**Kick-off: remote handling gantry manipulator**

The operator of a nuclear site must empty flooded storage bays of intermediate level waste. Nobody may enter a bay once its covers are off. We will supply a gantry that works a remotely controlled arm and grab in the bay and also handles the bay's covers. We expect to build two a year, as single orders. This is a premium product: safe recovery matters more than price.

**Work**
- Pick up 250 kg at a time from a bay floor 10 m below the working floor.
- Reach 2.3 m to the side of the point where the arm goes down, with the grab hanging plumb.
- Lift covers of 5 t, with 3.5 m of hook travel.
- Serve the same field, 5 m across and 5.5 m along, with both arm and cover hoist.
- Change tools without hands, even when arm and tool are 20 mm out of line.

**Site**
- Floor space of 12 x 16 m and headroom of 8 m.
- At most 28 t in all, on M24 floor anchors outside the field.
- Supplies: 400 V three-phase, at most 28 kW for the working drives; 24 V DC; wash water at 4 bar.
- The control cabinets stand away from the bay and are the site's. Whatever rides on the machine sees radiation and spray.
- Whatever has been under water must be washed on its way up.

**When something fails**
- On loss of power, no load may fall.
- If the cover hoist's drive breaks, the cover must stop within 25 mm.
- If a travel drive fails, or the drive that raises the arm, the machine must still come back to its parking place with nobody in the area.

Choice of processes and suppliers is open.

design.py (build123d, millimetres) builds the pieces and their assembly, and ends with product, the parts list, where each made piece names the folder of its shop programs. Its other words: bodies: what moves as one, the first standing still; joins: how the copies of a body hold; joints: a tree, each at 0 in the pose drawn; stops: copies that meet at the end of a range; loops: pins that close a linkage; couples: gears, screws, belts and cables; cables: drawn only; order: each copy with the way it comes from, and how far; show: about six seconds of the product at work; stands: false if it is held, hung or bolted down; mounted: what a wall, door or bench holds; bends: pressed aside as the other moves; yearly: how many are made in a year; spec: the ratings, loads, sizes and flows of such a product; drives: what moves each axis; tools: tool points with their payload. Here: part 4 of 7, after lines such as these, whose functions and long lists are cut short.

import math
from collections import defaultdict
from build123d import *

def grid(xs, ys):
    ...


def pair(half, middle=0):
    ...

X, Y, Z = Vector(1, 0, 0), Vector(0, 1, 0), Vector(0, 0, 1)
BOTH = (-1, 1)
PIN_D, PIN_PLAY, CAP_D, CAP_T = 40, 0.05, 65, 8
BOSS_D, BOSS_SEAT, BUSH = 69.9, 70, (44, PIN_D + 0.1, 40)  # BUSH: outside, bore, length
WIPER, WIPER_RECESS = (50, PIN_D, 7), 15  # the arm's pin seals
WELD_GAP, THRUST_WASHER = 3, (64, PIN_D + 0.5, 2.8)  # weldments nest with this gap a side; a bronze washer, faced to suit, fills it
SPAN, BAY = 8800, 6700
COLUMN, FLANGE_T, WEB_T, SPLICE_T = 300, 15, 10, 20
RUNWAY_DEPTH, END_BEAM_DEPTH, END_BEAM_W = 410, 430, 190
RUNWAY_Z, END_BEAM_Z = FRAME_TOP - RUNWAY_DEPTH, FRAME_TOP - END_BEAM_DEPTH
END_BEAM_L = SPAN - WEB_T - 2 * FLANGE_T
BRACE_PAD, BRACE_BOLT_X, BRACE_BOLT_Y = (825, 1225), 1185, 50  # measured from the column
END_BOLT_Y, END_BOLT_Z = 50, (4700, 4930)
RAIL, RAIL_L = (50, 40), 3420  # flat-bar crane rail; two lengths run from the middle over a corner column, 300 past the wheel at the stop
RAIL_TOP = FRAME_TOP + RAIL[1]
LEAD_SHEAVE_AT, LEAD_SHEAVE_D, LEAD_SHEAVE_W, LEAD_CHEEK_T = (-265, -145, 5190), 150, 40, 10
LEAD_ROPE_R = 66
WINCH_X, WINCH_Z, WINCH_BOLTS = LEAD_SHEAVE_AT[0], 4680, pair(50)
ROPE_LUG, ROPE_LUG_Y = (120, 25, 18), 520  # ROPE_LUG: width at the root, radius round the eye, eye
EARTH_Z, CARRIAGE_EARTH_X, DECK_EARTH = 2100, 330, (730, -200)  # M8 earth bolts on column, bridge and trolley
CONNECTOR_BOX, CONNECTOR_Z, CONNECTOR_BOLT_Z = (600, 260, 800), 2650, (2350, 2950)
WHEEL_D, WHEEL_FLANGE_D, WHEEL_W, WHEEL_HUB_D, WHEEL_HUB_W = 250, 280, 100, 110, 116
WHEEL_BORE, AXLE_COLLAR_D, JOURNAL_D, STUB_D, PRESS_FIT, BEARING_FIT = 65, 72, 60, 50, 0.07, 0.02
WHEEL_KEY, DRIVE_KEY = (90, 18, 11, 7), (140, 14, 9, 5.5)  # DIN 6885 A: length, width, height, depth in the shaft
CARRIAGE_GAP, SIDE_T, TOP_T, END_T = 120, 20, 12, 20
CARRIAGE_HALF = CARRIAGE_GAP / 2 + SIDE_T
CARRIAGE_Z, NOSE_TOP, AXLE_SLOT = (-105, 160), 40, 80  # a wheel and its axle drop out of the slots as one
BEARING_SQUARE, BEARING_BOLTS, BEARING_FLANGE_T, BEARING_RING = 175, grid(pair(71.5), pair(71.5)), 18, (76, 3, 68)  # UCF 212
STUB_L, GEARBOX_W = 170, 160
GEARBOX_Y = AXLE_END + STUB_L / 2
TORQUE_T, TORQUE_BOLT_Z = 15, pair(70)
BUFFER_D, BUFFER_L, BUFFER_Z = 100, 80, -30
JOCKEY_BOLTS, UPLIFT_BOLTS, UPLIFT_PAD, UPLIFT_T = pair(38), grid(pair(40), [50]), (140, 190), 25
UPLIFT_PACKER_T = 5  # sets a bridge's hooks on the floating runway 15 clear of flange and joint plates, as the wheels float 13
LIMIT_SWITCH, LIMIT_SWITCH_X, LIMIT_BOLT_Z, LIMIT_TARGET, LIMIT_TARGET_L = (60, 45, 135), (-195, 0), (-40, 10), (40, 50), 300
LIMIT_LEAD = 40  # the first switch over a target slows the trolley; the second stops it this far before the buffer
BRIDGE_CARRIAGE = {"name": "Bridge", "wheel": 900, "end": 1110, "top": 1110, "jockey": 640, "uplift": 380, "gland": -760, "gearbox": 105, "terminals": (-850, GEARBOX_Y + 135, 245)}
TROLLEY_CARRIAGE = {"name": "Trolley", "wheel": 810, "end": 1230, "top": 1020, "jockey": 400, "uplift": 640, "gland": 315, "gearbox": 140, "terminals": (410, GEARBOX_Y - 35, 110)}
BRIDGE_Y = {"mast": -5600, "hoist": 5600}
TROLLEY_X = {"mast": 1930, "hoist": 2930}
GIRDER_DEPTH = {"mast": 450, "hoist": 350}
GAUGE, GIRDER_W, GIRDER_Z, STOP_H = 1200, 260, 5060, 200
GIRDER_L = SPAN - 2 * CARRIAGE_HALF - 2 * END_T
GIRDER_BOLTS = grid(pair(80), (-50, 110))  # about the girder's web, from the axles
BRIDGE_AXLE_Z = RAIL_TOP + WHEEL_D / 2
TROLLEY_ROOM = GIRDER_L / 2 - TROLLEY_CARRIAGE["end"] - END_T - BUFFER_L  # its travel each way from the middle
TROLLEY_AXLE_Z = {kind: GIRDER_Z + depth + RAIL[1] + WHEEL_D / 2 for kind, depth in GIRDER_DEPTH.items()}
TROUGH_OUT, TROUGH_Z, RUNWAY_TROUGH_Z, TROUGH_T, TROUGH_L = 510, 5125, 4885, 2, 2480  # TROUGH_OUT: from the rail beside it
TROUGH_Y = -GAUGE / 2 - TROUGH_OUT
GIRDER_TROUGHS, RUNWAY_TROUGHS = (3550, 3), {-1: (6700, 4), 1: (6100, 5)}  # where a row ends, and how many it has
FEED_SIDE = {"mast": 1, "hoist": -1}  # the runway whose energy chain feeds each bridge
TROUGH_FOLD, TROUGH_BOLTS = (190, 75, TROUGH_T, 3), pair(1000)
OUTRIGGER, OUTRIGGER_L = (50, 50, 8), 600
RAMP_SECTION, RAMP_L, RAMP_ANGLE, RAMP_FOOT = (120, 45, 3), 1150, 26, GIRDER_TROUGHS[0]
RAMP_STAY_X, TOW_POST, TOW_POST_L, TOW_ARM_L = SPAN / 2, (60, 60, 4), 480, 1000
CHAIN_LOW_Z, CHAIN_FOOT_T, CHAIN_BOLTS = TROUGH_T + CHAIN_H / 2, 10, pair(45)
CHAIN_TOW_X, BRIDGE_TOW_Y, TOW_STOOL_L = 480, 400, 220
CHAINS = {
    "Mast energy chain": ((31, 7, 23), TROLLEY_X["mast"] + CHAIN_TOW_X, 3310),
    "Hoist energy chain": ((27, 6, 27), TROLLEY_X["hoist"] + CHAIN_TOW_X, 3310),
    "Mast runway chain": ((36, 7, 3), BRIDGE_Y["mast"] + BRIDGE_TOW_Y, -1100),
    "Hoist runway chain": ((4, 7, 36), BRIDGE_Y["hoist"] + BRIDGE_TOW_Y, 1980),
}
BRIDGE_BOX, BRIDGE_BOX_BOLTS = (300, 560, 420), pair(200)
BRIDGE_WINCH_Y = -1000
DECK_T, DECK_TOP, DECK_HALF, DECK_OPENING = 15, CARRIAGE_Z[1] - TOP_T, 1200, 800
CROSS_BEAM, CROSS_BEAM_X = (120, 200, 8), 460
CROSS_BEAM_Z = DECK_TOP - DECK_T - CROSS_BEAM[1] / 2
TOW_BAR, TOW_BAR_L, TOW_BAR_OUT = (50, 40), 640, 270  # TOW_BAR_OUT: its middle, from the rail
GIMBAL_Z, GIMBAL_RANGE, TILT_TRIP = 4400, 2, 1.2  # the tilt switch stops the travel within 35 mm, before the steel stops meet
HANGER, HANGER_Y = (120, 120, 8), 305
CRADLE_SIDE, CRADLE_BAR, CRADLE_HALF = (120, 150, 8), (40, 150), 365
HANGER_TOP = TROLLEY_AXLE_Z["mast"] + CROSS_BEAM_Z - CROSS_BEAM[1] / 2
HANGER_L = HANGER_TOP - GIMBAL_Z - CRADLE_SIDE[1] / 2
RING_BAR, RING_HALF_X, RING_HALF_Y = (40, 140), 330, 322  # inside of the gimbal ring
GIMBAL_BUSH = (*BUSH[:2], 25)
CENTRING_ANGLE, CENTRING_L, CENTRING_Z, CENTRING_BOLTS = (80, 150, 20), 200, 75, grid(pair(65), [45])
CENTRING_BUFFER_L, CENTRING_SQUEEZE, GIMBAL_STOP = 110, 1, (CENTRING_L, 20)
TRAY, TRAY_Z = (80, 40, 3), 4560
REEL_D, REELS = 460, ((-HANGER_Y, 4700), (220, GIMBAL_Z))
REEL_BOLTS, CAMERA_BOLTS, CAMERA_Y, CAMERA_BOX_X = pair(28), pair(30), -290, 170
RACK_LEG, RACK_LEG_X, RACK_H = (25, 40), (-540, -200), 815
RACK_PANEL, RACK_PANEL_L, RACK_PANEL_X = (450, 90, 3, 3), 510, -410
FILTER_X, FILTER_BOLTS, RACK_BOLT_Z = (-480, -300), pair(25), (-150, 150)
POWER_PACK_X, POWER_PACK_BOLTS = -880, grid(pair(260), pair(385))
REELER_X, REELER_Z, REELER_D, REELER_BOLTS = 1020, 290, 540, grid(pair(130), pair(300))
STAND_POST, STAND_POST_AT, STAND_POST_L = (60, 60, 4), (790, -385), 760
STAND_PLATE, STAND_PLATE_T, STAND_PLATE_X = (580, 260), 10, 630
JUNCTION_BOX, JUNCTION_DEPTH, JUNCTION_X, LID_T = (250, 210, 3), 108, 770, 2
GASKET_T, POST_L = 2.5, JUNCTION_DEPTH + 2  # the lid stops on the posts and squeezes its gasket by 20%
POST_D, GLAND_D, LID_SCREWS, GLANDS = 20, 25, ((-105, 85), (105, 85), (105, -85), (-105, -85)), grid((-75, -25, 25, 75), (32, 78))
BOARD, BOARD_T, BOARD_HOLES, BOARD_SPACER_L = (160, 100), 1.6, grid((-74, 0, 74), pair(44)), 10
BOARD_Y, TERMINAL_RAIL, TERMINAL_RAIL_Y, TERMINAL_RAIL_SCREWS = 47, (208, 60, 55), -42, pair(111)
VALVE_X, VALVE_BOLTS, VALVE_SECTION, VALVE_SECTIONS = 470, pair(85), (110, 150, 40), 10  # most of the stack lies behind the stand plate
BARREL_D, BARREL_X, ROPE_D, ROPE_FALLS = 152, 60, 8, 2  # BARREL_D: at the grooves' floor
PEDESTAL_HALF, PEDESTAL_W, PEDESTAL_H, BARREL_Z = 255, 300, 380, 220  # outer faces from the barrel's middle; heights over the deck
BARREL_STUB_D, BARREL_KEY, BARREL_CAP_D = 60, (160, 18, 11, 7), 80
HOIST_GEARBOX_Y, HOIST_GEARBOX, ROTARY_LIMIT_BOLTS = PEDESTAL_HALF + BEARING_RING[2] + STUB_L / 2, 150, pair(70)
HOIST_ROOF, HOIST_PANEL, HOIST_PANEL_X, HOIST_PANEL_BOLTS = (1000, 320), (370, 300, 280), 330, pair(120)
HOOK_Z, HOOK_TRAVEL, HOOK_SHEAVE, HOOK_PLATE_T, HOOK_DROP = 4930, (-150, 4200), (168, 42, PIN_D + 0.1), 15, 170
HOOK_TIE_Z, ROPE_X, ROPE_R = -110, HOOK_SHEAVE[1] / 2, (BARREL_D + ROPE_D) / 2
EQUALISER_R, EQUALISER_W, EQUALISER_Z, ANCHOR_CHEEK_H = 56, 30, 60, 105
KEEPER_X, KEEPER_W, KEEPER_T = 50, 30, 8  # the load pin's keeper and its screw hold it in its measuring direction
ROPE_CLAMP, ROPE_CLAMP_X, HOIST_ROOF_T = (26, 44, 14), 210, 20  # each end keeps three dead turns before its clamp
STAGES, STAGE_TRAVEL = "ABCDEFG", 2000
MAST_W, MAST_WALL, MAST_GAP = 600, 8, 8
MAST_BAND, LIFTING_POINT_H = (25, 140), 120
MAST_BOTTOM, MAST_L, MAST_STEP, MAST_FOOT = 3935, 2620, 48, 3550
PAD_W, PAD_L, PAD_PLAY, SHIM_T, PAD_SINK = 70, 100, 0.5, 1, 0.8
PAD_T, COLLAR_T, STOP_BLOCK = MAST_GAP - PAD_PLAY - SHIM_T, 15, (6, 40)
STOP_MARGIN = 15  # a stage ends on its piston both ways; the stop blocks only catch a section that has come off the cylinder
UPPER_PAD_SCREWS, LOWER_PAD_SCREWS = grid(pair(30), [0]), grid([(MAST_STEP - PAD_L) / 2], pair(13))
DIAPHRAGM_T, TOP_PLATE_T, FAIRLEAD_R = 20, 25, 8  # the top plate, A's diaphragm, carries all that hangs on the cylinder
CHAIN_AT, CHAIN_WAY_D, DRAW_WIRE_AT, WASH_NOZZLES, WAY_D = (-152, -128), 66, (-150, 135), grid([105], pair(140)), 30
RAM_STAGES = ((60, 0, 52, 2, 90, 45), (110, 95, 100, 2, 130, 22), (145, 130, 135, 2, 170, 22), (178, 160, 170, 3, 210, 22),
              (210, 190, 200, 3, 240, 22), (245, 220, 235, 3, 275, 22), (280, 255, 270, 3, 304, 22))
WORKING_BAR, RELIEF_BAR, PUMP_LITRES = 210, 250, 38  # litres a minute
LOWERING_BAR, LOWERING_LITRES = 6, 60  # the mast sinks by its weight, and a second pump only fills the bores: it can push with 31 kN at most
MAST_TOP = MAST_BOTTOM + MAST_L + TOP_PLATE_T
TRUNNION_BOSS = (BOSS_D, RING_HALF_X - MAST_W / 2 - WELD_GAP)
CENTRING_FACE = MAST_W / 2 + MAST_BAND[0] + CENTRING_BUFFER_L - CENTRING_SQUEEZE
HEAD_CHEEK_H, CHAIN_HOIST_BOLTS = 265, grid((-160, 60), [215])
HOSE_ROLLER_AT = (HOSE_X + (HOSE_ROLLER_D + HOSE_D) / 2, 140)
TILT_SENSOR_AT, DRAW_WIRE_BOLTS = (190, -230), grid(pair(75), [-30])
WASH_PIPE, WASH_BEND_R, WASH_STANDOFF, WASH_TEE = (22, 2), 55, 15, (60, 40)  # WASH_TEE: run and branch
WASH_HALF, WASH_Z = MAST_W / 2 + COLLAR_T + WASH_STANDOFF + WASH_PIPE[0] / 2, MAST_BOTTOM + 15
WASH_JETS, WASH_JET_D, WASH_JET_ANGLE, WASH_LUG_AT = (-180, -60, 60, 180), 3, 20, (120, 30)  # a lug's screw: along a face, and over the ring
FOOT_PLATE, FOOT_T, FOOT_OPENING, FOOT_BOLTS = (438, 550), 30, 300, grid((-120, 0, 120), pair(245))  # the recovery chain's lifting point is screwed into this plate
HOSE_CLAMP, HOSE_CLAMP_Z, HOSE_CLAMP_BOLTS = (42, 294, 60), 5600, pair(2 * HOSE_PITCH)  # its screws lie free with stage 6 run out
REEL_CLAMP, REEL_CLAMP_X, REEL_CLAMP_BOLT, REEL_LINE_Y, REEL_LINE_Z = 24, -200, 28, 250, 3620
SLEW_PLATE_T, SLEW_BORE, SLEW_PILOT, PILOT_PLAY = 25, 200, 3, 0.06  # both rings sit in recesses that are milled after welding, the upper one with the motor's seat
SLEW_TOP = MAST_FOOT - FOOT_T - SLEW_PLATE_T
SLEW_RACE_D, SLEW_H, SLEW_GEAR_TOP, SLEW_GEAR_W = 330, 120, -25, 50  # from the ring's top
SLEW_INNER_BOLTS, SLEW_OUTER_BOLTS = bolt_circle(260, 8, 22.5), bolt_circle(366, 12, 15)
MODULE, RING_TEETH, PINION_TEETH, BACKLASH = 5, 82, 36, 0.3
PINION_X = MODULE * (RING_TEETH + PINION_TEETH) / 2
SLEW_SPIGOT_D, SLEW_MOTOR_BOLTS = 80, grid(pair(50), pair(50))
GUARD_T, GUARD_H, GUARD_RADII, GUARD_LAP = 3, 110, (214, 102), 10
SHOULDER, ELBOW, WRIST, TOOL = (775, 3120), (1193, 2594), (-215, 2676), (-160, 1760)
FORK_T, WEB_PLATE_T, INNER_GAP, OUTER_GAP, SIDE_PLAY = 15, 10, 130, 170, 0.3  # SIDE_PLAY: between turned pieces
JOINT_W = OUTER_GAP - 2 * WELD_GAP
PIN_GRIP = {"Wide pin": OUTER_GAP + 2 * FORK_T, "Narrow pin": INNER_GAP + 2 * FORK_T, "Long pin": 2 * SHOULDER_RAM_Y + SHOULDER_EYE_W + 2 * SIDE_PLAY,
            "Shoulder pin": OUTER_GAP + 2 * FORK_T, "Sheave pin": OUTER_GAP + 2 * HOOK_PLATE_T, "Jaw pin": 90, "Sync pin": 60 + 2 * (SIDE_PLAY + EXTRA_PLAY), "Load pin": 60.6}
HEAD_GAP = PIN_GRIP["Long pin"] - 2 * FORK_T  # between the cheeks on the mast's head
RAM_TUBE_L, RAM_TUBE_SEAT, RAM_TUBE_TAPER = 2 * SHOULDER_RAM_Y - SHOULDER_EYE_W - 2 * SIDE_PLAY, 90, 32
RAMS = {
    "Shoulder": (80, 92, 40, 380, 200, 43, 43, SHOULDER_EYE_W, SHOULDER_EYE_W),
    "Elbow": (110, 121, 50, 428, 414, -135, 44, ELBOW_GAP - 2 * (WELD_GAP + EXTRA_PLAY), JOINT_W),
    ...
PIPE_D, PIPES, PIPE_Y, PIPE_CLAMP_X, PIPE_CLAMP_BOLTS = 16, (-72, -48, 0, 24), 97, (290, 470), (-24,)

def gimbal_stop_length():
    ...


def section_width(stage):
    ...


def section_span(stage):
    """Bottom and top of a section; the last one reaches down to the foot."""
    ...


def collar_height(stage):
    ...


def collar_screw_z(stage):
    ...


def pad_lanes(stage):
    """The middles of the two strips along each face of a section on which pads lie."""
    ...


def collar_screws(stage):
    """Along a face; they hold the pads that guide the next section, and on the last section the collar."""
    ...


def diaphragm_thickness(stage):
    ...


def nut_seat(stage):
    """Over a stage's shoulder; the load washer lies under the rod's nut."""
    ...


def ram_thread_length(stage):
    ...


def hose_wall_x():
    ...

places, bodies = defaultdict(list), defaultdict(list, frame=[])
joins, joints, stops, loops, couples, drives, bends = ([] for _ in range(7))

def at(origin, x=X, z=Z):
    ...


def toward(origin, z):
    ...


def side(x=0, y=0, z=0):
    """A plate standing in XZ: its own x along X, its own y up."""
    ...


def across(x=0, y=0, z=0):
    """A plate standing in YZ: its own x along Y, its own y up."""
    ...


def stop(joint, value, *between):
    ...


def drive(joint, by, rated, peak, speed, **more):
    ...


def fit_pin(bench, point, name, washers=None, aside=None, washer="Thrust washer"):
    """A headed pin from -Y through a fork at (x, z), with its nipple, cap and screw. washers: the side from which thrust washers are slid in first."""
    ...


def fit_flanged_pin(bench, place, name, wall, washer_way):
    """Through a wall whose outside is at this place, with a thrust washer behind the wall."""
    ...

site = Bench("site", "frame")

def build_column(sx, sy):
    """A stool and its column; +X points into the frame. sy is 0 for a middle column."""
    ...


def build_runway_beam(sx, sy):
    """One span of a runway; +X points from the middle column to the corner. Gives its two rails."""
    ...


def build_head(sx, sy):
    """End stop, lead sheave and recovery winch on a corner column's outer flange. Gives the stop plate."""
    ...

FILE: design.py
def build_end_beam(sy):
    here = site.within(Pos(0, sy * BAY, END_BEAM_Z))
    beam = here.aside(f"end beam {len(places['End beam web']) + 1}")
    bottom = beam.put("End beam bottom flange", Pos(0, 0, FLANGE_T / 2))
    web = beam.put("End beam web", side(), weld=bottom)
    top = beam.put("End beam top flange", Pos(0, 0, END_BEAM_DEPTH - FLANGE_T / 2), weld=web)
    for s in BOTH:
        beam.put("End beam plate", across(s * (END_BEAM_L + FLANGE_T) / 2), X * s, weld=[bottom, web, top])
    here.take(beam)
    for s in BOTH:
        here.screw(20, 50, [(s * (SPAN + WEB_T) / 2, y, z - END_BEAM_Z) for y, z in grid(pair(END_BOLT_Y), END_BOLT_Z)], X * s, grip=WEB_T + FLANGE_T, aside=(None, Y * COLUMN), more=200)
        here.screw(20, 55, [(s * ((SPAN - WEB_T) / 2 - BRACE_BOLT_X), y, -FLANGE_T) for y in pair(BRACE_BOLT_Y)], -Z, grip=2 * FLANGE_T, aside=(None, Y * COLUMN))


def trough_middles(troughs):
    end, count = troughs
    return [end - TROUGH_L * (k + 0.5) for k in range(count)]


def runway_lane(sx, body="frame"):
    """The bench of the trough outside a runway."""
    return site.within(at((sx * (SPAN / 2 + TROUGH_OUT), 0, RUNWAY_TROUGH_Z), Y), body)


def lay_chain(lane, name, troughs):
    """Troughs and their energy chain; the bench's X runs along them, and z = 0 is their underside."""
    foot = CHAINS[name][2]
    for middle in trough_middles(troughs):
        lane.put("Trough", at((middle, 0, 0), Y, X), -Y, 250)
        lane.screw(8, 10, [(middle + dx, 0, TROUGH_T) for dx in TROUGH_BOLTS if middle + dx != foot], Z, kind="Button screw")
    lane.put(name, Location(), Z, 300)
    lane.screw(8, 20, [(foot, 0, TROUGH_T + CHAIN_FOOT_T)], Z, kind="Button screw", more=120)


grounded = []
for column_x, column_y in grid(BOTH, (-1, 0, 1)):
    build_column(column_x, column_y)
for end_y in BOTH:
    build_end_beam(end_y)
runway_rails = {corner: build_runway_beam(*corner) for corner in grid(BOTH, BOTH)}
for bridge_kind, runway_x in FEED_SIDE.items():
    lay_chain(runway_lane(runway_x), f"{bridge_kind.capitalize()} runway chain", RUNWAY_TROUGHS[runway_x])
head_plates = {corner: build_head(*corner) for corner in grid(BOTH, BOTH)}
site.screw(8, 10, [(-(SPAN + WEB_T) / 2, BAY, EARTH_Z)], -X)
site.put("Connector box", Pos(-(SPAN + WEB_T) / 2, BAY, CONNECTOR_Z), -X)
site.screw(12, 30, [(-(SPAN - WEB_T) / 2, BAY, z) for z in CONNECTOR_BOLT_Z], X)


def weld_carriage(bench, carriage, drive_side, drive_end, way=Z):
    """The welded body of an end carriage. Gives its side plates by side, and its top."""
    name, high = carriage["name"], CARRIAGE_Z[1]
    top = bench.put(f"{name} top", Pos(0, 0, high - TOP_T / 2), way)
    sides = {s: bench.put(f"{name} side", side(0, s * (CARRIAGE_HALF - SIDE_T / 2)), -Z, weld=top) for s in BOTH}
    for end in BOTH:
        if carriage["top"] < carriage["end"]:
            bench.put("Nose angle", at((end * (carriage["top"] - TOP_T), 0, NOSE_TOP - TOP_T), -Y * end, Z), X * end, weld=list(sides.values()))
        bench.put(f"{name} end", across(end * (carriage["end"] + END_T / 2)), X * end, weld=list(sides.values()))
    face = drive_end * (carriage["wheel"] + torque_side(carriage) * (carriage["gearbox"] + TORQUE_T / 2))
    bench.put("Torque bracket", at((face, 0, 0), Y * drive_side, X * drive_side), Y * drive_side, weld=sides[drive_side])
    return sides, top


def torque_side(carriage):
    """A bridge's gearbox is held from inboard, a trolley's from outboard."""
    return 1 if carriage is TROLLEY_CARRIAGE else -1


def fit_bearing(bench, place, axle, turning):
    """A flanged bearing unit on the face at this place, over a journal."""
    here = bench.within(place)
    here.step([here.place("Bearing housing", Location()), here.place("Bearing ring", Location(), turning, press=axle)], Z, 260)
    here.screw(16, 35, [(x, y, BEARING_FLANGE_T) for x, y in BEARING_BOLTS], Z, more=40)


def fit_gearmotor(bench, name, case_place, y, shaft, turning):
    """Key, gearmotor and end cap on a shaft's stub; the bench's Z is the shaft's axis."""
    key, floor, cap = ("Barrel key", BARREL_STUB_D / 2 - BARREL_KEY[3], "Barrel cap") if turning == "barrel" else ("Drive key", STUB_D / 2 - DRIVE_KEY[3], "Pin cap")
    bench.put(key, at((floor, 0, y), Z, X), X, 30, turning, press=shaft)
    unit = [bench.place(name, Pos(0, 0, y) * case_place), bench.place(f"{name} shaft", Pos(0, 0, y), turning)]
    bench.step(unit, Z, 300)
    bench.put(cap, Pos(0, 0, y + STUB_L / 2), body=turning, travel=50)
    bench.screw(16, 30, [(0, 0, y + STUB_L / 2 + CAP_T)], Z, body=turning)
    return unit


def fit_running_gear(bench, carriage, drive_side, drive_end, travel, rails):
    """Buffers, jockey wheels and their gland, both wheels with their bearings, and the gearmotor. Gives the buffers by end and the gearmotor."""
    buffers, high = {}, CARRIAGE_Z[1]
    for end in BOTH:
        buffers[end] = bench.put("Buffer", toward((end * (carriage["end"] + END_T), 0, BUFFER_Z), X * end), X * end, 100)
        bench.screw(12, 40, [(end * carriage["end"], 0, BUFFER_Z)], -X * end)
        bench.put("Jockey unit", Pos(end * carriage["jockey"], 0, high - TOP_T), -Z, 300)
        bench.screw(12, 30, [(end * carriage["jockey"] + x, 0, high) for x in JOCKEY_BOLTS], Z)
    bench.put("Jack gland", Pos(carriage["gland"], 0, high), Z, 50)
    bench.put("Jack gland nut", toward((carriage["gland"], 0, high - TOP_T), -Z), -Z, 300)
    for end in BOTH:
        turning = f"wheel {len(places['Wheel key']) + 1}"
        hub = bench.within(at((end * carriage["wheel"], 0, 0), Z, Y * drive_side))
        shaft = hub.aside(turning + " axle", body=turning)
        axle = shaft.put("Drive axle" if end == drive_end else "Idler axle", Location())
        shaft.put("Wheel key", at((WHEEL_BORE / 2 - WHEEL_KEY[3], 0, 0), Z, X), X, 30, press=axle)
        wheel = shaft.put("Guide wheel" if drive_side < 0 else "Floating wheel", Location(), -Z, 250, press=axle)
        hub.take(shaft, -X, 350)
        for s in BOTH:
            fit_bearing(hub, at((0, 0, s * CARRIAGE_HALF), X, Z * s), axle, turning)
        bench.joint(turning, "hinge", bench.body, turning, (end * carriage["wheel"], 0, 0), Y)
        couples.append({"follows": turning, "drive": travel, "friction": True, "between": [wheel, rails[end]]})
        if end == drive_end:
            upright = at((0, 0, 0), X * (drive_side if carriage is BRIDGE_CARRIAGE else end), Z)
            motor = fit_gearmotor(hub, f"{carriage['name']} gearmotor", at((0, 0, 0), Z, Y * drive_side).inverse() * upright, GEARBOX_Y, axle, turning)
            out = end * torque_side(carriage)
            bench.screw(12, 35, [(end * carriage["wheel"] + out * (carriage["gearbox"] + TORQUE_T), drive_side * GEARBOX_Y, z) for z in TORQUE_BOLT_Z], X * out)
    return buffers, motor


def fit_uplift_brackets(bench, carriage, out):
    """Hooked in from this side once the carriage stands on its rail; a trolley's come up between the girders."""
    below = [] if carriage is BRIDGE_CARRIAGE else [-Z * 900]
    packer = UPLIFT_PACKER_T if carriage is BRIDGE_CARRIAGE and out < 0 else 0  # the right runway is the floating one
    for x in pair(carriage["uplift"]):
        if packer:
            bench.put("Uplift packer", side(x, out * (CARRIAGE_HALF + packer / 2)), Y * out, 150)
        hook = bench.aside(f"uplift hook {len(places['Uplift pad']) + 1}")
        pad = hook.put("Uplift pad", side(x, out * (CARRIAGE_HALF + packer + SIDE_T / 2)))
        hook.put("Uplift bracket", at((x, out * packer, 0), Y * out, X * out), Y * out, 50, weld=pad)
        bench.take(hook, [Y * out * 150, *below])
        for dx, z in UPLIFT_BOLTS:
            bench.put(f"Bolt M20x{40 + packer}", toward((x + dx, out * (CARRIAGE_HALF + packer + SIDE_T), z), Y * out), [Y * out * 160, *below])


def fit_tow_bracket(bench, place):
    """Under a tow bar, over the moving end of an energy chain that runs along this place's X."""
    here = bench.within(place)
    here.put("Tow bracket", Location(), X, 300)
    here.screw(12, 60, [(0, y, TOW_BAR[1]) for y in CHAIN_BOLTS], Z)


def build_bridge(kind):
    """A double-girder bridge on the runway. Gives its buffers, and its rails and stop plates by girder and end."""
    body, travel, half = f"{kind} bridge", f"{kind} long travel", -1 if kind == "mast" else 1
    here = site.within(Pos(0, BRIDGE_Y[kind]), body)
    bridge, depth, name = here.aside(body), GIRDER_DEPTH[kind], kind.capitalize()
    frames = {sx: Pos(sx * SPAN / 2, 0, BRIDGE_AXLE_Z) * Rot(0, 0, 90) for sx in BOTH}
    buffers, rails, plates = {}, {}, {}

    def add_carriage(sx):
        carriage = bridge.aside(f"{body} carriage {sx + 2}", frames[sx])
        sides, top = weld_carriage(carriage, BRIDGE_CARRIAGE, sx, -1)
        carriage.put("Rope lug", at((half * ROPE_LUG_Y, 0, LEAD_SHEAVE_AT[2] + LEAD_ROPE_R - BRIDGE_AXLE_Z), -X * sx), -Y * sx, weld=sides[-sx])
        if sx == FEED_SIDE[kind]:
            stool = carriage.put("Tow stool", at((BRIDGE_TOW_Y, 0, CARRIAGE_Z[1] + TOW_STOOL_L / 2), Z, X), weld=top)
            carriage.put("Tow bar", at((BRIDGE_TOW_Y, -sx * TOW_BAR_OUT, CARRIAGE_Z[1] + TOW_STOOL_L + TOW_BAR[1] / 2), Y * sx), weld=stool)
        if sx > 0:
            add_cable_duct(carriage.within(frames[sx].inverse()), top)
        else:
            carriage.put("Bridge box", Pos(0, 0, CARRIAGE_Z[1]) * Rot(0, 0, -90))
            carriage.screw(8, 12, [(CARRIAGE_EARTH_X, 0, CARRIAGE_Z[1])], Z)
            carriage.put("Recovery winch", Pos(BRIDGE_WINCH_Y, 0, CARRIAGE_Z[1]))
            carriage.screw(12, 30, [(x, 0, CARRIAGE_Z[1] - TOP_T) for x in (*BRIDGE_BOX_BOLTS, *pair(WINCH_BOLTS[1], BRIDGE_WINCH_Y))], -Z)
        runway = runway_rails[sx, half][1]
        buffers[sx], motor = fit_running_gear(carriage, BRIDGE_CARRIAGE, sx, -1, travel, {-1: runway, 1: runway})
        bridge.take(carriage, X * sx)
        return motor

    motor = add_carriage(-1)
    for sy in BOTH:
        girder = bridge.aside(f"{body} girder {sy + 2}", Pos(0, sy * GAUGE / 2, GIRDER_Z))
        bottom = girder.put("Girder flange", Pos(0, 0, FLANGE_T / 2))
        web = girder.put(f"{name} girder web", side(), weld=bottom)
        top = girder.put("Girder flange", Pos(0, 0, depth - FLANGE_T / 2), weld=web)
        rails[sy] = {sx: girder.put("Girder rail", Pos(sx * GIRDER_L / 4, 0, depth + RAIL[1] / 2), weld=top) for sx in BOTH}
        plates[sy] = {sx: girder.put(f"{name} girder plate", across(sx * (GIRDER_L + END_T) / 2), X * sx, weld=[bottom, web, top]) for sx in BOTH}
        if sy < 0:
            for x in (middle + dx for middle in trough_middles(GIRDER_TROUGHS) for dx in TROUGH_BOLTS):
                girder.put("Outrigger", at((x, -(WEB_T + OUTRIGGER_L) / 2, FLANGE_T + OUTRIGGER[1] / 2), Y), -Y, weld=bottom)
            for sx, last in zip(BOTH, reversed(LIMIT_SWITCH_X)):
                x = last + sx * (TROLLEY_ROOM - LIMIT_LEAD + LIMIT_TARGET_L / 2)
                girder.put("Limit target", Pos(x, -CARRIAGE_HALF - LIMIT_SWITCH[1] / 2, depth + LIMIT_TARGET[1] / 2), weld=top)
        bridge.take(girder, X)
    add_carriage(1)
    for sx, sy in grid(BOTH, BOTH):
        bridge.within(Pos(sx * GIRDER_L / 2, sy * GAUGE / 2, BRIDGE_AXLE_Z)).screw(20, 40, [(0, y, z) for y, z in GIRDER_BOLTS], -X * sx, aside=[Y * 75])
    lay_chain(bridge.within(Pos(0, TROUGH_Y, TROUGH_Z)), f"{name} energy chain", GIRDER_TROUGHS)
    here.take(bridge, Z, 1500)
    for sx in BOTH:
        fit_uplift_brackets(here.within(frames[sx]), BRIDGE_CARRIAGE, -sx)
    fit_tow_bracket(here, at((FEED_SIDE[kind] * (SPAN / 2 + TROUGH_OUT), BRIDGE_TOW_Y, BRIDGE_AXLE_Z + CARRIAGE_Z[1] + TOW_STOOL_L), Y))

    reach = BRIDGE_CARRIAGE["end"] + END_T + BUFFER_L
    to_end, to_other = BAY + COLUMN / 2 - abs(BRIDGE_Y[kind]) - reach, BRIDGE_Y["hoist"] - BRIDGE_Y["mast"] - 2 * reach
    here.joint(travel, "slide", "frame", body, (0, 0, RAIL_TOP), Y, sorted((half * to_end, -half * to_other)), lifts_off=True)  # it rests on its rails; the brackets catch it 12 higher
    stop(travel, half * to_end, buffers[1][half], head_plates[1, half])
    drive(travel, motor, 11800, 18000, 166)
    return {"buffers": buffers, "rails": rails, "plates": plates, "meets": (travel, -half * to_other)}


def add_cable_duct(bench, top):
    """The duct that climbs from the trough over the right end carriage, with the tow post and arm at its head."""
    slope = math.tan(math.radians(RAMP_ANGLE))
    stay = bench.put("Ramp stay", side(RAMP_STAY_X, -BRIDGE_CARRIAGE["end"] + 2 * WEB_T, BRIDGE_AXLE_Z + CARRIAGE_Z[1]), weld=top)
    duct = bench.put("Cable ramp", Pos(RAMP_FOOT, TROUGH_Y, TROUGH_Z) * Rot(0, -RAMP_ANGLE, 0) * Pos(RAMP_L / 2 + 30, 0, RAMP_SECTION[1] / 2), weld=stay)
    foot = TROUGH_Z + (tow_x - RAMP_FOOT) * slope + RAMP_SECTION[1] / math.cos(math.radians(RAMP_ANGLE))
    post = bench.put("Tow post", at((tow_x, TROUGH_Y, foot + TOW_POST_L / 2), Z, Y), weld=duct)
    bench.put("Tow arm", at((tow_x, TROUGH_Y + (TOW_POST[0] + TOW_ARM_L) / 2, foot + TOW_POST_L - TOW_POST[1] / 2 - 10), Y), Y, weld=post)


tow_x = RAMP_FOOT + RAMP_L * math.cos(math.radians(RAMP_ANGLE)) - TOW_POST[0]
bridges = {kind: build_bridge(kind) for kind in BRIDGE_Y}
for bridge_kind in bridges:
    stop(*bridges[bridge_kind]["meets"], bridges["mast"]["buffers"][1][1], bridges["hoist"]["buffers"][1][-1])


def weld_trolley(bench, deck_name):
    """The welded frame of a trolley. Gives its deck, its cross beams and the near carriage's top."""
    deck_plate = bench.put(deck_name, Pos(0, 0, DECK_TOP - DECK_T / 2))
    beams = {sx: bench.put("Cross beam", at((sx * CROSS_BEAM_X, 0, CROSS_BEAM_Z), Y), -Z, weld=deck_plate) for sx in BOTH}
    tops = {}
    for sy in BOTH:
        carriage = bench.aside(f"{bench.name} carriage {sy + 2}", Pos(0, sy * GAUGE / 2))
        sides, tops[sy] = weld_carriage(carriage, TROLLEY_CARRIAGE, sy, 1)
        joins.extend([sides[-sy], other, "weld"] for other in (deck_plate, *beams.values()))
        bench.take(carriage, Y * sy)
    bench.put("Tow bar", at((CHAIN_TOW_X, -GAUGE / 2 - TOW_BAR_OUT, CARRIAGE_Z[1] + TOW_BAR[1] / 2), Y), weld=tops[-1])
    return deck_plate, beams, tops[-1]


def run_trolley(kind, here, trolley):
    """Running gear in both carriages; then the trolley is set on its bridge."""
    travel, bridge = f"{kind} cross travel", bridges[kind]
    gear_sets = {sy: fit_running_gear(trolley.within(Pos(0, sy * GAUGE / 2)), TROLLEY_CARRIAGE, sy, 1, travel, dict.fromkeys(BOTH, bridge["rails"][sy][1])) for sy in BOTH}
    trolley.screw(8, 12, [(*DECK_EARTH, DECK_TOP)], Z)
    for x in LIMIT_SWITCH_X:
        switch = trolley.within(Pos(x, -GAUGE / 2 - CARRIAGE_HALF))
        switch.put("Limit switch", Location(), -Y, 100)
        switch.screw(8, 60, [(0, -LIMIT_SWITCH[1], z) for z in LIMIT_BOLT_Z], -Y, kind="Cap screw")
    here.take(trolley, Z, 2000)
    for sy in BOTH:
        fit_uplift_brackets(here.within(Pos(0, sy * GAUGE / 2)), TROLLEY_CARRIAGE, -sy)
    fit_tow_bracket(here, Pos(CHAIN_TOW_X, TROUGH_Y, CARRIAGE_Z[1]))
    here.joint(travel, "slide", f"{kind} bridge", here.body, (0, 0, -WHEEL_D / 2), X, pair(TROLLEY_ROOM, -TROLLEY_X[kind]), lifts_off=True)  # it rests on its rails; the brackets catch it 12 higher
    for end in BOTH:
        stop(travel, end * TROLLEY_ROOM - TROLLEY_X[kind], gear_sets[-1][0][end], bridge["plates"][-1][end])
    drive(travel, gear_sets[-1][1], 9900, 15000, 100)


def build_mast_trolley():
    here = site.within(Pos(TROLLEY_X["mast"], BRIDGE_Y["mast"], TROLLEY_AXLE_Z["mast"]), "trolley")
    trolley = here.aside("trolley")
    deck_plate, beams, near_top = weld_trolley(trolley, "Trolley deck")

    low = trolley.within(Pos(0, 0, -TROLLEY_AXLE_Z["mast"]))  # heights over the floor
    sides, hangers = [], []
    for sx in BOTH:
        posts = [low.put("Hanger", at((sx * CROSS_BEAM_X, y, HANGER_TOP - HANGER_L / 2), Z, Y * sx), -Z, weld=beams[sx]) for y in pair(HANGER_Y)]
        sides.append(low.put("Cradle side", at((sx * CROSS_BEAM_X, 0, GIMBAL_Z), Y), -Z, weld=posts))
        hangers.append(posts[0])
    for (y, z), host in zip(REELS, (hangers[0], sides[0])):
        for dz in REEL_BOLTS:
            low.put("Crush tube", Pos(-CROSS_BEAM_X, y, z + dz), -X, weld=host)
    bars = [low.put("Cradle bar", Pos(0, sy * (CRADLE_HALF + CRADLE_BAR[0] / 2), GIMBAL_Z), Y * sy, weld=sides) for sy in BOTH]
    low.put("Cradle tray", at((0, -HANGER_Y - (HANGER[0] + TRAY[1]) / 2, TRAY_Z), X, -Y), -Y, weld=hangers)
    low.put("Cradle lug", side(0, -CRADLE_HALF - CRADLE_BAR[0] / 2, GIMBAL_Z - CRADLE_BAR[1] / 2), -Z, weld=bars[0])

    for x in RACK_LEG_X:
        trolley.put("Rack leg", at((x, -GAUGE / 2, CARRIAGE_Z[1] + (RACK_H - 10) / 2), Z, -X), weld=near_top)
    post = trolley.put("Stand post", at((*STAND_POST_AT, DECK_TOP + STAND_POST_L / 2), Z, X), weld=deck_plate)
    stand = trolley.within(side(0, STAND_POST_AT[1] - STAND_POST[0] / 2 - STAND_PLATE_T, junction_z))  # z = 0 is the plate's front
    back = stand.put("Stand plate", Pos(STAND_PLATE_X, 0, -STAND_PLATE_T / 2), weld=post)
    box = stand.within(Pos(JUNCTION_X, 0))
    for x, y in LID_SCREWS:
        box.put("Cover post", Pos(x, y), weld=back)
    box.put("Junction box", at((0, 0, JUNCTION_DEPTH / 2), Z, Y), weld=back)
    for x, z in GLANDS:
        box.put("Gland", toward((x, -JUNCTION_BOX[1] / 2, z), -Y), -Y, 40)
        box.put("Gland nut", toward((x, JUNCTION_BOX[2] - JUNCTION_BOX[1] / 2, z), Y), [Y * 40, Z * 150])
    box.put("Terminal rail", Pos(0, TERMINAL_RAIL_Y), travel=150)
    box.screw(3, 8, [(x, TERMINAL_RAIL_Y, 1) for x in TERMINAL_RAIL_SCREWS], Z, kind="Cap screw")
    for x, y in BOARD_HOLES:
        box.put("Board spacer", Pos(x, BOARD_Y + y), travel=150)
    box.put("Marshalling board", Pos(0, BOARD_Y, BOARD_SPACER_L), travel=150)
    box.screw(3, 18, [(x, BOARD_Y + y, BOARD_SPACER_L + BOARD_T) for x, y in BOARD_HOLES], Z, kind="Cap screw")
    gasket = box.put("Lid gasket", Pos(0, 0, POST_L - GASKET_T / 2), travel=100)
    box.put("Junction lid", Pos(0, 0, POST_L + LID_T / 2), travel=100, glue=gasket)
    box.screw(8, 16, [(x, y, POST_L + LID_T) for x, y in LID_SCREWS], Z, kind="Button screw")
    stand.put("Valve bank", Pos(VALVE_X, 0))
    stand.screw(10, 20, [(VALVE_X + x, 0, 10) for x in VALVE_BOLTS], Z, kind="Cap screw")
    run_trolley("mast", here, trolley)

    face, middle = -(GAUGE + RACK_LEG[0]) / 2, CARRIAGE_Z[1] + RACK_H - RACK_PANEL[0] / 2
    here.put("Rack panel", at((RACK_PANEL_X, face, middle), Z, X), -Y)
    here.screw(8, 16, [(x, face - RACK_PANEL[2], middle + z) for x, z in grid(RACK_LEG_X, RACK_BOLT_Z)], -Y, kind="Button screw")
    for x in FILTER_X:
        here.put("Oil filter", Pos(x, face, middle + RACK_PANEL[0] / 2 - 55), Y, 150)
        here.screw(8, 16, [(x + dx, face - RACK_PANEL[2], middle + RACK_PANEL[0] / 2 - 55) for dx in FILTER_BOLTS], -Y, kind="Button screw")
    for name, x, bolts in (("Power pack", POWER_PACK_X, POWER_PACK_BOLTS), ("Hose reeler", REELER_X, REELER_BOLTS)):
        here.put(name, Pos(x, 0, DECK_TOP), Z, 1000)
        here.screw(12, 25, [(x + dx, y, DECK_TOP + 10) for dx, y in bolts], Z)

    low = here.within(Pos(0, 0, -TROLLEY_AXLE_Z["mast"]))
    for name, (y, z) in zip(("Cable reel", "Slew hose reel"), REELS):
        low.put(name, at((-CROSS_BEAM_X - HANGER[0] / 2, y, z), Z, -X), -X)
        low.screw(12, 140, [(HANGER[0] / 2 - CROSS_BEAM_X, y, z + dz) for dz in REEL_BOLTS], X)
    for x in pair(CROSS_BEAM_X):
        low.put("Camera", at((x, CAMERA_Y, GIMBAL_Z - CRADLE_SIDE[1] / 2), Y), -Z)
        low.screw(8, 16, [(x, CAMERA_Y + y, GIMBAL_Z - CRADLE_SIDE[1] / 2 - 8) for y in CAMERA_BOLTS], -Z, kind="Cap screw")
    low.put("Camera box", side(CAMERA_BOX_X, -CRADLE_HALF - CRADLE_BAR[0], GIMBAL_Z), -Y)
    low.screw(8, 20, [(CAMERA_BOX_X + x, -CRADLE_HALF - CRADLE_BAR[0] - 8, GIMBAL_Z) for x in CAMERA_BOLTS], -Y)


def build_crab():
    here = site.within(Pos(TROLLEY_X["hoist"], BRIDGE_Y["hoist"], TROLLEY_AXLE_Z["hoist"]), "crab")
    crab = here.aside("crab")
    deck_plate, _, _ = weld_trolley(crab, "Crab deck")
    hoist = crab.within(Pos(BARREL_X, 0, DECK_TOP))
    pedestals = [hoist.put("Pedestal", across(sx * (PEDESTAL_HALF - SIDE_T / 2)), weld=deck_plate) for sx in BOTH]
    for x in pair(HOIST_GEARBOX_Y):
        hoist.put("Hoist bracket", side(x, -HOIST_GEARBOX - TORQUE_T / 2), weld=deck_plate)
    anchor = hoist.within(Pos(0, -ROPE_R))
    for y in pair((PIN_GRIP["Load pin"] - FORK_T) / 2):
        anchor.put("Anchor cheek", side(0, y), weld=[deck_plate, *pedestals])
    hoist.put("Hoist roof", Pos(0, 0, PEDESTAL_H + HOIST_ROOF_T / 2), weld=pedestals)
    anchor.put("Equaliser", toward((0, 0, EQUALISER_Z), Y), -Z)
    fit_pin(anchor, (0, EQUALISER_Z), "Load pin")
    anchor.screw(8, 20, [(KEEPER_X, -PIN_GRIP["Load pin"] / 2 - KEEPER_T, EQUALISER_Z)], -Y)
    hoist.put("Hoist panel", Pos(HOIST_PANEL_X - BARREL_X, 0, PEDESTAL_H + HOIST_ROOF_T))
    hoist.screw(12, 35, [(HOIST_PANEL_X - BARREL_X, y, PEDESTAL_H) for y in HOIST_PANEL_BOLTS], -Z)
    barrel = hoist.put("Barrel", at((0, 0, BARREL_Z), Z, X), Y, 350, "barrel")
    for sx, name in ((-1, "Arrester"), (1, "Hoist gearmotor")):
        hub = at((0, 0, BARREL_Z), Z, X * sx)
        fit_bearing(hoist, hub * Pos(0, 0, PEDESTAL_HALF), barrel, "barrel")
        motor = fit_gearmotor(hoist.within(hub), name, at((0, 0, 0), Z, X * sx).inverse() * at((0, 0, 0), -Y), HOIST_GEARBOX_Y, barrel, "barrel")
        hoist.screw(12, 35, [(sx * HOIST_GEARBOX_Y, -HOIST_GEARBOX - TORQUE_T, BARREL_Z + z) for z in TORQUE_BOLT_Z], -Y)
        hoist.put("Rope clamp", at((sx * ROPE_CLAMP_X, 0, BARREL_Z), -X * sx, -Y), -Y, 200, "barrel")
        hoist.screw(12, 35, [(sx * ROPE_CLAMP_X, -BARREL_D / 2 - ROPE_CLAMP[2], BARREL_Z)], -Y, body="barrel")
    limit = hoist.within(at((-HOIST_GEARBOX_Y - GEARBOX_W / 2, 0, BARREL_Z), Z, -X))
    limit.step([limit.place("Rotary limit", Location()), limit.place("Rotary limit shaft", Location(), "barrel")], Z, 100)
    limit.screw(8, 20, [(x, 0, 8) for x in ROTARY_LIMIT_BOLTS], Z)
    run_trolley("hoist", here, crab)

    hook = site.aside("hook block", Pos(TROLLEY_X["hoist"] + BARREL_X, BRIDGE_Y["hoist"], HOOK_Z) * Rot(0, 0, 90), "hook")
    tie = hook.put("Tie bar", at((0, 0, HOOK_TIE_Z), Y))
    for s in BOTH:
        hook.put("Hook cheek", side(0, s * (OUTER_GAP + HOOK_PLATE_T) / 2), Y * s, weld=tie)
    load_hook = hook.put("Hook", Pos(0, 0, -HOOK_DROP), -Z)
    fit_pin(hook, (0, -HOOK_DROP), "Wide pin", X)
    for s in BOTH:
        hook.put("Sheave spacer", toward((0, s * HOOK_SHEAVE[1], 0), Y * s))
        hook.put("Hook sheave", toward((0, s * ROPE_X, 0), Y))
    fit_pin(hook, (0, 0), "Sheave pin", X)
    site.take(hook, -Z)
    hoist.joint("barrel", "hinge", "crab", "barrel", (0, 0, BARREL_Z), X)
    hoist.joint("hoist", "cord", "crab", "hook", (1, -ROPE_R, EQUALISER_Z + EQUALISER_R), -Z, HOOK_TRAVEL)
    couples.append({"follows": "hoist", "drive": "barrel", "ratio": round(math.radians(BARREL_D + ROPE_D) / 2 / ROPE_FALLS, 3), "drum": barrel})
    drive("barrel", motor, 2300, 3200, 70)  # 3 kW at 11.7 rpm: 5 t and the block at 3 m/min
    return load_hook


junction_z = DECK_TOP + STAND_POST_L - JUNCTION_BOX[1] / 2
build_mast_trolley()
hoist_hook = build_crab()


def mast_body(stage):
    return f"mast {STAGES[stage]}"


def mast_faces(bench, stage):
    """The bench as seen from each of a section's four faces: -Y looks outward, y = 0 is the face."""
    return [bench.within(Rot(0, 0, 90 * k) * Pos(0, -section_width(stage) / 2), mast_body(stage)) for k in range(4)]


def dress_outer_section(bench, walls, lid):
    """Trunnion bosses, the bands that the centring buffers push on, and the head's cheeks. Gives the bands."""
    faces, band_y = mast_faces(bench, 0), -MAST_BAND[0] / 2
    for face, wall in zip(faces[1::2], walls[1::2]):
        band = face.put("Trunnion bar", Pos(0, band_y, GIMBAL_Z), -Y, weld=wall)
        seat = face.put("Trunnion boss", side(0, 0, GIMBAL_Z), -Y, weld=band)
        face.put("Gimbal bush", side(0, GIMBAL_BUSH[2] - TRUNNION_BOSS[1], GIMBAL_Z), -Y, press=seat)
    for y in pair((HEAD_GAP + FORK_T) / 2):
        bench.put("Head cheek", side(0, y, MAST_TOP), weld=lid)
    return [face.put("Band bar", Pos(0, band_y, TROLLEY_AXLE_Z["mast"] + DECK_TOP + CENTRING_Z), -Y, weld=wall) for face, wall in zip(faces, walls)]


def dress_inner_section(bench, stage, walls):
    """Stop blocks and upper pads."""
    faces, pad_z = mast_faces(bench, stage), section_span(stage)[1] - PAD_L / 2
    stop_z = section_span(stage - 1)[0] + PAD_L + STAGE_TRAVEL + STOP_MARGIN + STOP_BLOCK[1] / 2
    for (face, wall), x in grid(list(zip(faces, walls)), pad_lanes(stage)):
        face.put("Stop block", Pos(x, -STOP_BLOCK[0] / 2, stop_z), -Y, weld=wall)
    for face, x in grid(faces, pad_lanes(stage)):
        face.put("Upper shim", at((x, -SHIM_T / 2, pad_z), Z, -Y), -Y, 50)
        face.put("Upper pad", at((x, -SHIM_T - PAD_T, pad_z), Z, -Y), -Y, 50)
        face.screw(6, 14, [(x, PAD_SINK - SHIM_T - PAD_T, pad_z + z) for z, _ in UPPER_PAD_SCREWS], -Y, kind="Sunk screw")


def fit_line_clamps(bench):
    """On the last section. The hoses' clamp goes up through the foot's opening."""
    bench.put("Hose clamp", Pos(hose_wall_x(), 0, HOSE_CLAMP_Z), [X * (HOSE_CLAMP[0] / 2 - hose_wall_x()), -Z * MAST_L])
    bench.screw(8, 16, [(hose_wall_x() + MAST_WALL, y, HOSE_CLAMP_Z) for y in HOSE_CLAMP_BOLTS], X, kind="Button screw")
    for y in pair(REEL_LINE_Y):
        bench.put("Reel clamp", Pos(REEL_CLAMP_X, y, MAST_FOOT), travel=100)
        bench.screw(8, 20, [(REEL_CLAMP_X + REEL_CLAMP_BOLT, y, MAST_FOOT + 8)], Z, kind="Cap screw")

def build_section(mast, stage):
    """A welded section, lowered over those inside it. Gives its bands, if it has any."""
    letter, (bottom, top) = STAGES[stage], section_span(stage)
    bench, walls, collar = mast.aside(mast_body(stage), body=mast_body(stage)), [], []
    for k, face in enumerate(mast_faces(bench, stage)):
        walls.append(face.put(f"Mast wall {letter}", side(0, MAST_WALL / 2, bottom), -Y, weld=walls[-1:] + walls[:1] * (k == 3)))
    lid = bench.put(f"Diaphragm {letter}", Pos(0, 0, top + diaphragm_thickness(stage) / 2), weld=walls)
    if stage == len(STAGES) - 1:
        foot = bench.aside("mast foot", Pos(0, 0, MAST_FOOT))
        foot.put("Foot plate", Pos(0, 0, -FOOT_T / 2), weld=walls)
        foot.put("Lifting point", Pos(*CHAIN_AT), travel=50)
        foot.screw(8, 12, [(*DRAW_WIRE_AT, 0)], Z)
        bench.take(foot, -Z, 200)
    for k, face in enumerate(mast_faces(bench, stage)):
        seams = [walls[k]] + collar[-1:] + collar[:1] * (k == 3) if stage < len(STAGES) - 1 else []
        collar.append(face.put(f"Collar bar {letter}", Pos(COLLAR_T / 2, -COLLAR_T / 2, bottom + collar_height(stage) / 2), -Y, weld=seams))
    bands = dress_inner_section(bench, stage, walls) if stage else dress_outer_section(bench, walls, lid)
    if stage == len(STAGES) - 1:
        fit_line_clamps(bench)
    mast.take(bench, Z, MAST_L + 500)
    for face in mast_faces(mast, stage):
        face.screw(8, 25, [(x, -COLLAR_T, bottom + collar_screw_z(stage)) for x in collar_screws(stage)], -Y, kind="Button screw")
    return bands


def stand_lower_pads(mast, stage):
    """They stand against the next section, and the notches come down over their tongues. In service they slide out below, with that stage run out."""
    pad_z = section_span(stage)[0] + PAD_L / 2
    for face, x in grid(mast_faces(mast, stage), pad_lanes(stage + 1)):
        face.put("Lower pad", at((x, MAST_WALL + SHIM_T, pad_z), Z, -Y), -Y, 50)
        face.put("Lower shim", at((x, MAST_WALL + SHIM_T / 2, pad_z), Z, -Y), -Y, 50)


def dress_head(head):
    """Valve block, sensors, nozzles, hose roller and chain hoist, on the mast's top plate."""
    head.put("Stage valve", Pos(0, 0, ram_thread_length(0) - TOP_PLATE_T))
    for name, point, bolts in (("Draw-wire encoder", DRAW_WIRE_AT, DRAW_WIRE_BOLTS), ("Tilt sensor", TILT_SENSOR_AT, grid(CAMERA_BOLTS, [0]))):
        head.put(name, Pos(*point))
        head.screw(8, 20, [(point[0] + x, point[1] + y, 8) for x, y in bolts], Z, kind="Cap screw")
    for point in WASH_NOZZLES:
        head.put("Wash nozzle", Pos(*point))
    x, z = HOSE_ROLLER_AT
    head.put("Hose roller", toward((x, WELD_GAP - HEAD_GAP / 2, z), Y), X, body="hose roller")
    fit_pin(head, HOSE_ROLLER_AT, "Long pin", X)
    head.joint("hose roller", "hinge", head.body, "hose roller", (x, 0, z), Y)
    head.put("Chain hoist", Location())
    for s in BOTH:
        head.screw(20, 40, [(x, s * (HEAD_GAP / 2 + FORK_T), z) for x, z in CHAIN_HOIST_BOLTS], Y * s)


def fit_wash_ring(bench):
    wash, (x, z) = bench.aside("wash ring", Pos(0, 0, WASH_Z)), WASH_LUG_AT
    ring = wash.put("Wash ring", Location())
    wash.put("Wash tee", Pos(WASH_HALF, 0), -Z, weld=ring)
    for face in mast_faces(wash, 0):
        face.put("Ring lug", at((x, -COLLAR_T - WASH_STANDOFF / 2, z / 2), Z, -Y), travel=100, weld=ring)
    bench.take(wash, -Z, 600)
    for face in mast_faces(bench, 0):
        face.screw(8, 25, [(x, -COLLAR_T - WASH_STANDOFF, WASH_Z + z)], -Y, kind="Button screw")


def build_mast():
    """The sections go on from the inside out, each over the last and over its own lower pads."""
    here = site.within(Pos(TROLLEY_X["mast"], BRIDGE_Y["mast"]), mast_body(0))
    mast, last = here.aside("mast"), len(STAGES) - 1
    tubes = [mast.place(f"Ram stage {letter}", Pos(0, 0, section_span(k)[1]), mast_body(k)) for k, letter in enumerate(STAGES)]
    bands = {}
    for stage in range(last, -1, -1):
        if stage < last:
            stand_lower_pads(mast, stage)
        bands[stage] = build_section(mast, stage)
        if stage == last:
            mast.step(tubes, -Z, MAST_L + 700)
        if not stage:
            mast.put("Load washer", Pos(0, 0, MAST_TOP), Z, 450)
        mast.put(f"Lock nut {STAGES[stage]}", Pos(0, 0, section_span(stage)[1] + nut_seat(stage)), Z, 450, mast_body(stage))
    for stage in range(1, last + 1):  # on site the mast goes down through the bay's opening, 12 m below this floor
        name, bore_area = f"stage {stage}", math.pi * RAM_STAGES[stage][1] ** 2 / 4
        ring_area = round(bore_area - math.pi * RAM_STAGES[stage - 1][0] ** 2 / 4)
        here.joint(name, "slide", mast_body(stage - 1), mast_body(stage), (0, 0, section_span(stage)[0]), -Z, (0, STAGE_TRAVEL))
        for end in (0, STAGE_TRAVEL):
            stop(name, end, *tubes[stage - 1:stage + 1])
        drive(name, tubes[stage - 1:stage + 1], ring_area * WORKING_BAR // 10, ring_area * RELIEF_BAR // 10, min(50, int(LOWERING_LITRES * 1e6 / 60 / bore_area)))  # one stage at a time
    dress_head(mast.within(Pos(0, 0, MAST_TOP)))

    ring = mast.aside("gimbal ring", Pos(0, 0, GIMBAL_Z), "gimbal ring")
    ends = [ring.put("Ring end", Pos(0, -RING_HALF_Y - RING_BAR[0] / 2))]
    sides = [ring.put("Ring side", at((x, 0, 0), Y), Y, weld=ends[0]) for x in pair(RING_HALF_X + RING_BAR[0] / 2)]
    ends.append(ring.put("Ring end", Pos(0, RING_HALF_Y + RING_BAR[0] / 2), Y, weld=sides))
    seats = [ring.put("Short boss", toward((0, s * RING_HALF_Y, 0), Y * s), Y * s, weld=end) for s, end in zip(BOTH, ends)]
    for s, seat in zip(BOTH, seats):
        ring.put("Gimbal bush", toward((0, s * (RING_HALF_Y + RING_BAR[0] - GIMBAL_BUSH[2]), 0), Y * s), Y * s, press=seat)
    mast.take(ring, -Z, 1200)
    for s in BOTH:
        fit_flanged_pin(mast.within(body="gimbal ring"), at((s * (RING_HALF_X + RING_BAR[0]), 0, GIMBAL_Z), Y * s, X * s), "Trunnion", RING_BAR[0], Z)
    here.take(mast, Z, 4000)

    trolley, buffers, blocks = here.within(body="trolley"), [], []
    for s in BOTH:
        fit_flanged_pin(trolley, at((0, s * (CRADLE_HALF + CRADLE_BAR[0]), GIMBAL_Z), -X * s, Y * s), "Trunnion", CRADLE_BAR[0], -Z)
    for k in range(4):
        face = trolley.within(Pos(0, 0, TROLLEY_AXLE_Z["mast"] + DECK_TOP) * Rot(0, 0, 90 * k) * Pos(0, CENTRING_FACE))
        unit = face.aside(f"centring buffer {k + 1}")
        bracket = unit.put("Centring bracket", Location())
        blocks.append(unit.put("Gimbal stop", at((0, -gimbal_stop_length() / 2, GIMBAL_STOP[1] / 2), Y), -Y, 100, weld=bracket))
        buffers.append(unit.put("Centring buffer", toward((0, 0, CENTRING_Z), -Y), -Y, 100))
        unit.screw(12, 40, [(0, CENTRING_ANGLE[2], CENTRING_Z)], Y)
        face.take(unit, [Z * 50, X * 400, Z * 350] if k == 1 else [Z * 200, Y * 60, Z * 200])  # the second goes in under the chain container
        face.screw(16, 35, [(x, y, CENTRING_ANGLE[2]) for x, y in CENTRING_BOLTS], Z)
    fit_wash_ring(here)
    facing = bands[0][2:] + bands[0][:2]
    pressed = [list(touching) for touching in zip(buffers, facing)]  # the arm at full reach squeezes a buffer with 18 kN: under 1 degree
    for (name, end), *meeting in zip((("pitch", -1), ("roll", -1), ("pitch", 1), ("roll", 1)), blocks, facing):
        stop(f"gimbal {name}", end * GIMBAL_RANGE, *meeting)
    bends.extend(pressed)
    here.joint("gimbal roll", "hinge", "trolley", "gimbal ring", (0, 0, GIMBAL_Z), Y, pair(GIMBAL_RANGE), holds_by=pressed[1])
    here.joint("gimbal pitch", "hinge", "gimbal ring", mast_body(0), (0, 0, GIMBAL_Z), X, pair(GIMBAL_RANGE), holds_by=pressed[2])


def build_slew(bench):
    """Slewing ring, plate, motor and pinion, on top of the arm base."""
    fixed = bench.within(Pos(0, 0, SLEW_TOP), mast_body(len(STAGES) - 1))
    ring = fixed.place("Slewing gear", Location(), "arm base")
    fixed.step([ring, fixed.place("Slewing race", Location())], Z, 300)
    fixed.screw(12, 120, [(x, y, SLEW_GEAR_TOP) for x, y in SLEW_OUTER_BOLTS], Z, kind="Cap screw", body="arm base")
    top = fixed.aside("slew drive")
    slew_plate = top.put("Slew plate", Pos(0, 0, SLEW_PLATE_T / 2))
    guard = top.put("Slew guard", Pos(0, 0, -GUARD_H / 2), -Z, weld=slew_plate)
    top.put("Slew guard", Pos(0, 0, -GUARD_H / 2) * Rot(180, 0, 0), -Z, weld=[slew_plate, guard])
    turn = Rot(0, 0, 180 / PINION_TEETH)
    motor = [top.place("Slew motor", Pos(PINION_X, 0, SLEW_PLATE_T)), top.place("Slew motor shaft", Pos(PINION_X, 0, SLEW_PLATE_T) * turn, "slew pinion")]
    top.step(motor, Z, 200)
    top.screw(10, 35, [(PINION_X + x, y, SLEW_PLATE_T + 15) for x, y in SLEW_MOTOR_BOLTS], Z, kind="Cap screw")
    shaft = top.within(Pos(PINION_X, 0, SLEW_GEAR_TOP - SLEW_GEAR_W) * turn, "slew pinion")
    pinion = shaft.put("Slew pinion", Location(), -Z, 200)
    shaft.put("Pin cap", Rot(180, 0, 0), -Z, 100)
    shaft.screw(16, 30, [(0, 0, -CAP_T)], -Z)
    fixed.take(top, Z, 300)
    fixed.screw(16, 55, [(x, y, SLEW_PLATE_T) for x, y in SLEW_INNER_BOLTS], Z, kind="Cap screw")
    fixed.joint("slew", "hinge", fixed.body, "arm base", (0, 0, 0), Z, (-180, 180))
    fixed.joint("slew pinion", "hinge", fixed.body, "slew pinion", (PINION_X, 0, 0), Z)
    couples.append({"follows": "slew pinion", "drive": "slew", "ratio": -RING_TEETH / PINION_TEETH, "between": [pinion, ring]})
    drive("slew", motor, 3400, 4000, 6)  # 1500 N m at the pinion


build_mast()


def spot(point, y=0):
    """A point of the arm's plane."""
    return (point[0], y, point[1])


def aimed(start, end, y=0):
    """In the arm's plane at start, X toward end."""
    return at(spot(start, y), (end[0] - start[0], 0, end[1] - start[1]), -Y)


def weld_link(bench, side_name, place, gap, webs=(), bosses=(), tubes=(), thickness=FORK_T):
    """Two side plates with the webs between them and the bosses through them; then bushes and seals. Gives the side plates and the webs."""
    sides = [bench.put(side_name, place * Pos(0, 0, -(gap + thickness) / 2))]
    plates = [bench.put(name, aimed(a, b) * Pos(math.dist(a, b) / 2, 0) * Rot(90, 0, 0), -Y, weld=sides[0]) for name, (a, b) in webs]
    sides.append(bench.put(side_name, place * Pos(0, 0, (gap + thickness) / 2), -Y, weld=plates))
    half = JOINT_W / 2
    for point in tubes:
        bench.put("Ram tube", toward(spot(point, -RAM_TUBE_L / 2), Y), -Y, weld=sides)
    seats = [bench.put("Shoulder boss" if point == SHOULDER else "Arm boss", toward(spot(point, -half), Y), -Y, weld=sides) for point in bosses]
    for point, seat in zip(bosses, seats):
        bush, wiper, tight_in = ("Shoulder bush", "Shoulder wiper seal", [seat]) if point == SHOULDER else ("Bush", "Wiper seal", [])
        for s in BOTH:
            bench.put(bush, toward(spot(point, s * (half - WIPER_RECESS - BUSH[2])), Y * s), Y * s, 70, press=seat)
            bench.put(wiper, toward(spot(point, s * (half - WIPER_RECESS)), Y * s), Y * s, 30, press=tight_in)
    return sides, plates


def fit_ram(bench, name, ends, on, pushes, way, y=0, label=None):
    """A cylinder between two links: its barrel swings on one, its rod's eye closes the loop on the other."""
    label, length = label or name.lower(), math.dist(*ends)
    barrel, rod, (_, _, _, closed, stroke, *_) = f"{label} barrel", f"{label} rod", RAMS[name]
    unit = [bench.place(f"{name} barrel", aimed(*ends, y), barrel), bench.place(f"{name} rod", aimed(*ends, y) * Pos(length, 0), rod)]
    bench.step(unit, way, 700)
    span = (round(closed - length, 1), round(closed + stroke - length, 1))
    bench.joint(f"{label} pivot", "hinge", on, barrel, spot(ends[0], y), -Y)
    bench.joint(f"{label} stroke", "slide", barrel, rod, spot(ends[0], y), (Vector(spot(ends[1])) - Vector(spot(ends[0]))).normalized(), span)
    for end in span:
        stop(f"{label} stroke", end, *unit)
    loops.append({"between": [rod, pushes], "at": bench.point(*spot(ends[1], y)), "axis": bench.way(Y)})
    return unit


def fit_stub_pins(bench, point, name, gap, wall, washer_way):
    for s in BOTH:
        fit_flanged_pin(bench, at(spot(point, s * (gap / 2 + wall)), -X * s, Y * s), name, wall, washer_way)


def fit_pipe_clamp(bench, place):
    clamp = bench.within(place)
    clamp.put("Pipe clamp", Location(), travel=50)
    clamp.screw(8, 45, [(0, y, 30) for y in PIPE_CLAMP_BOLTS], Z, kind="Button screw")
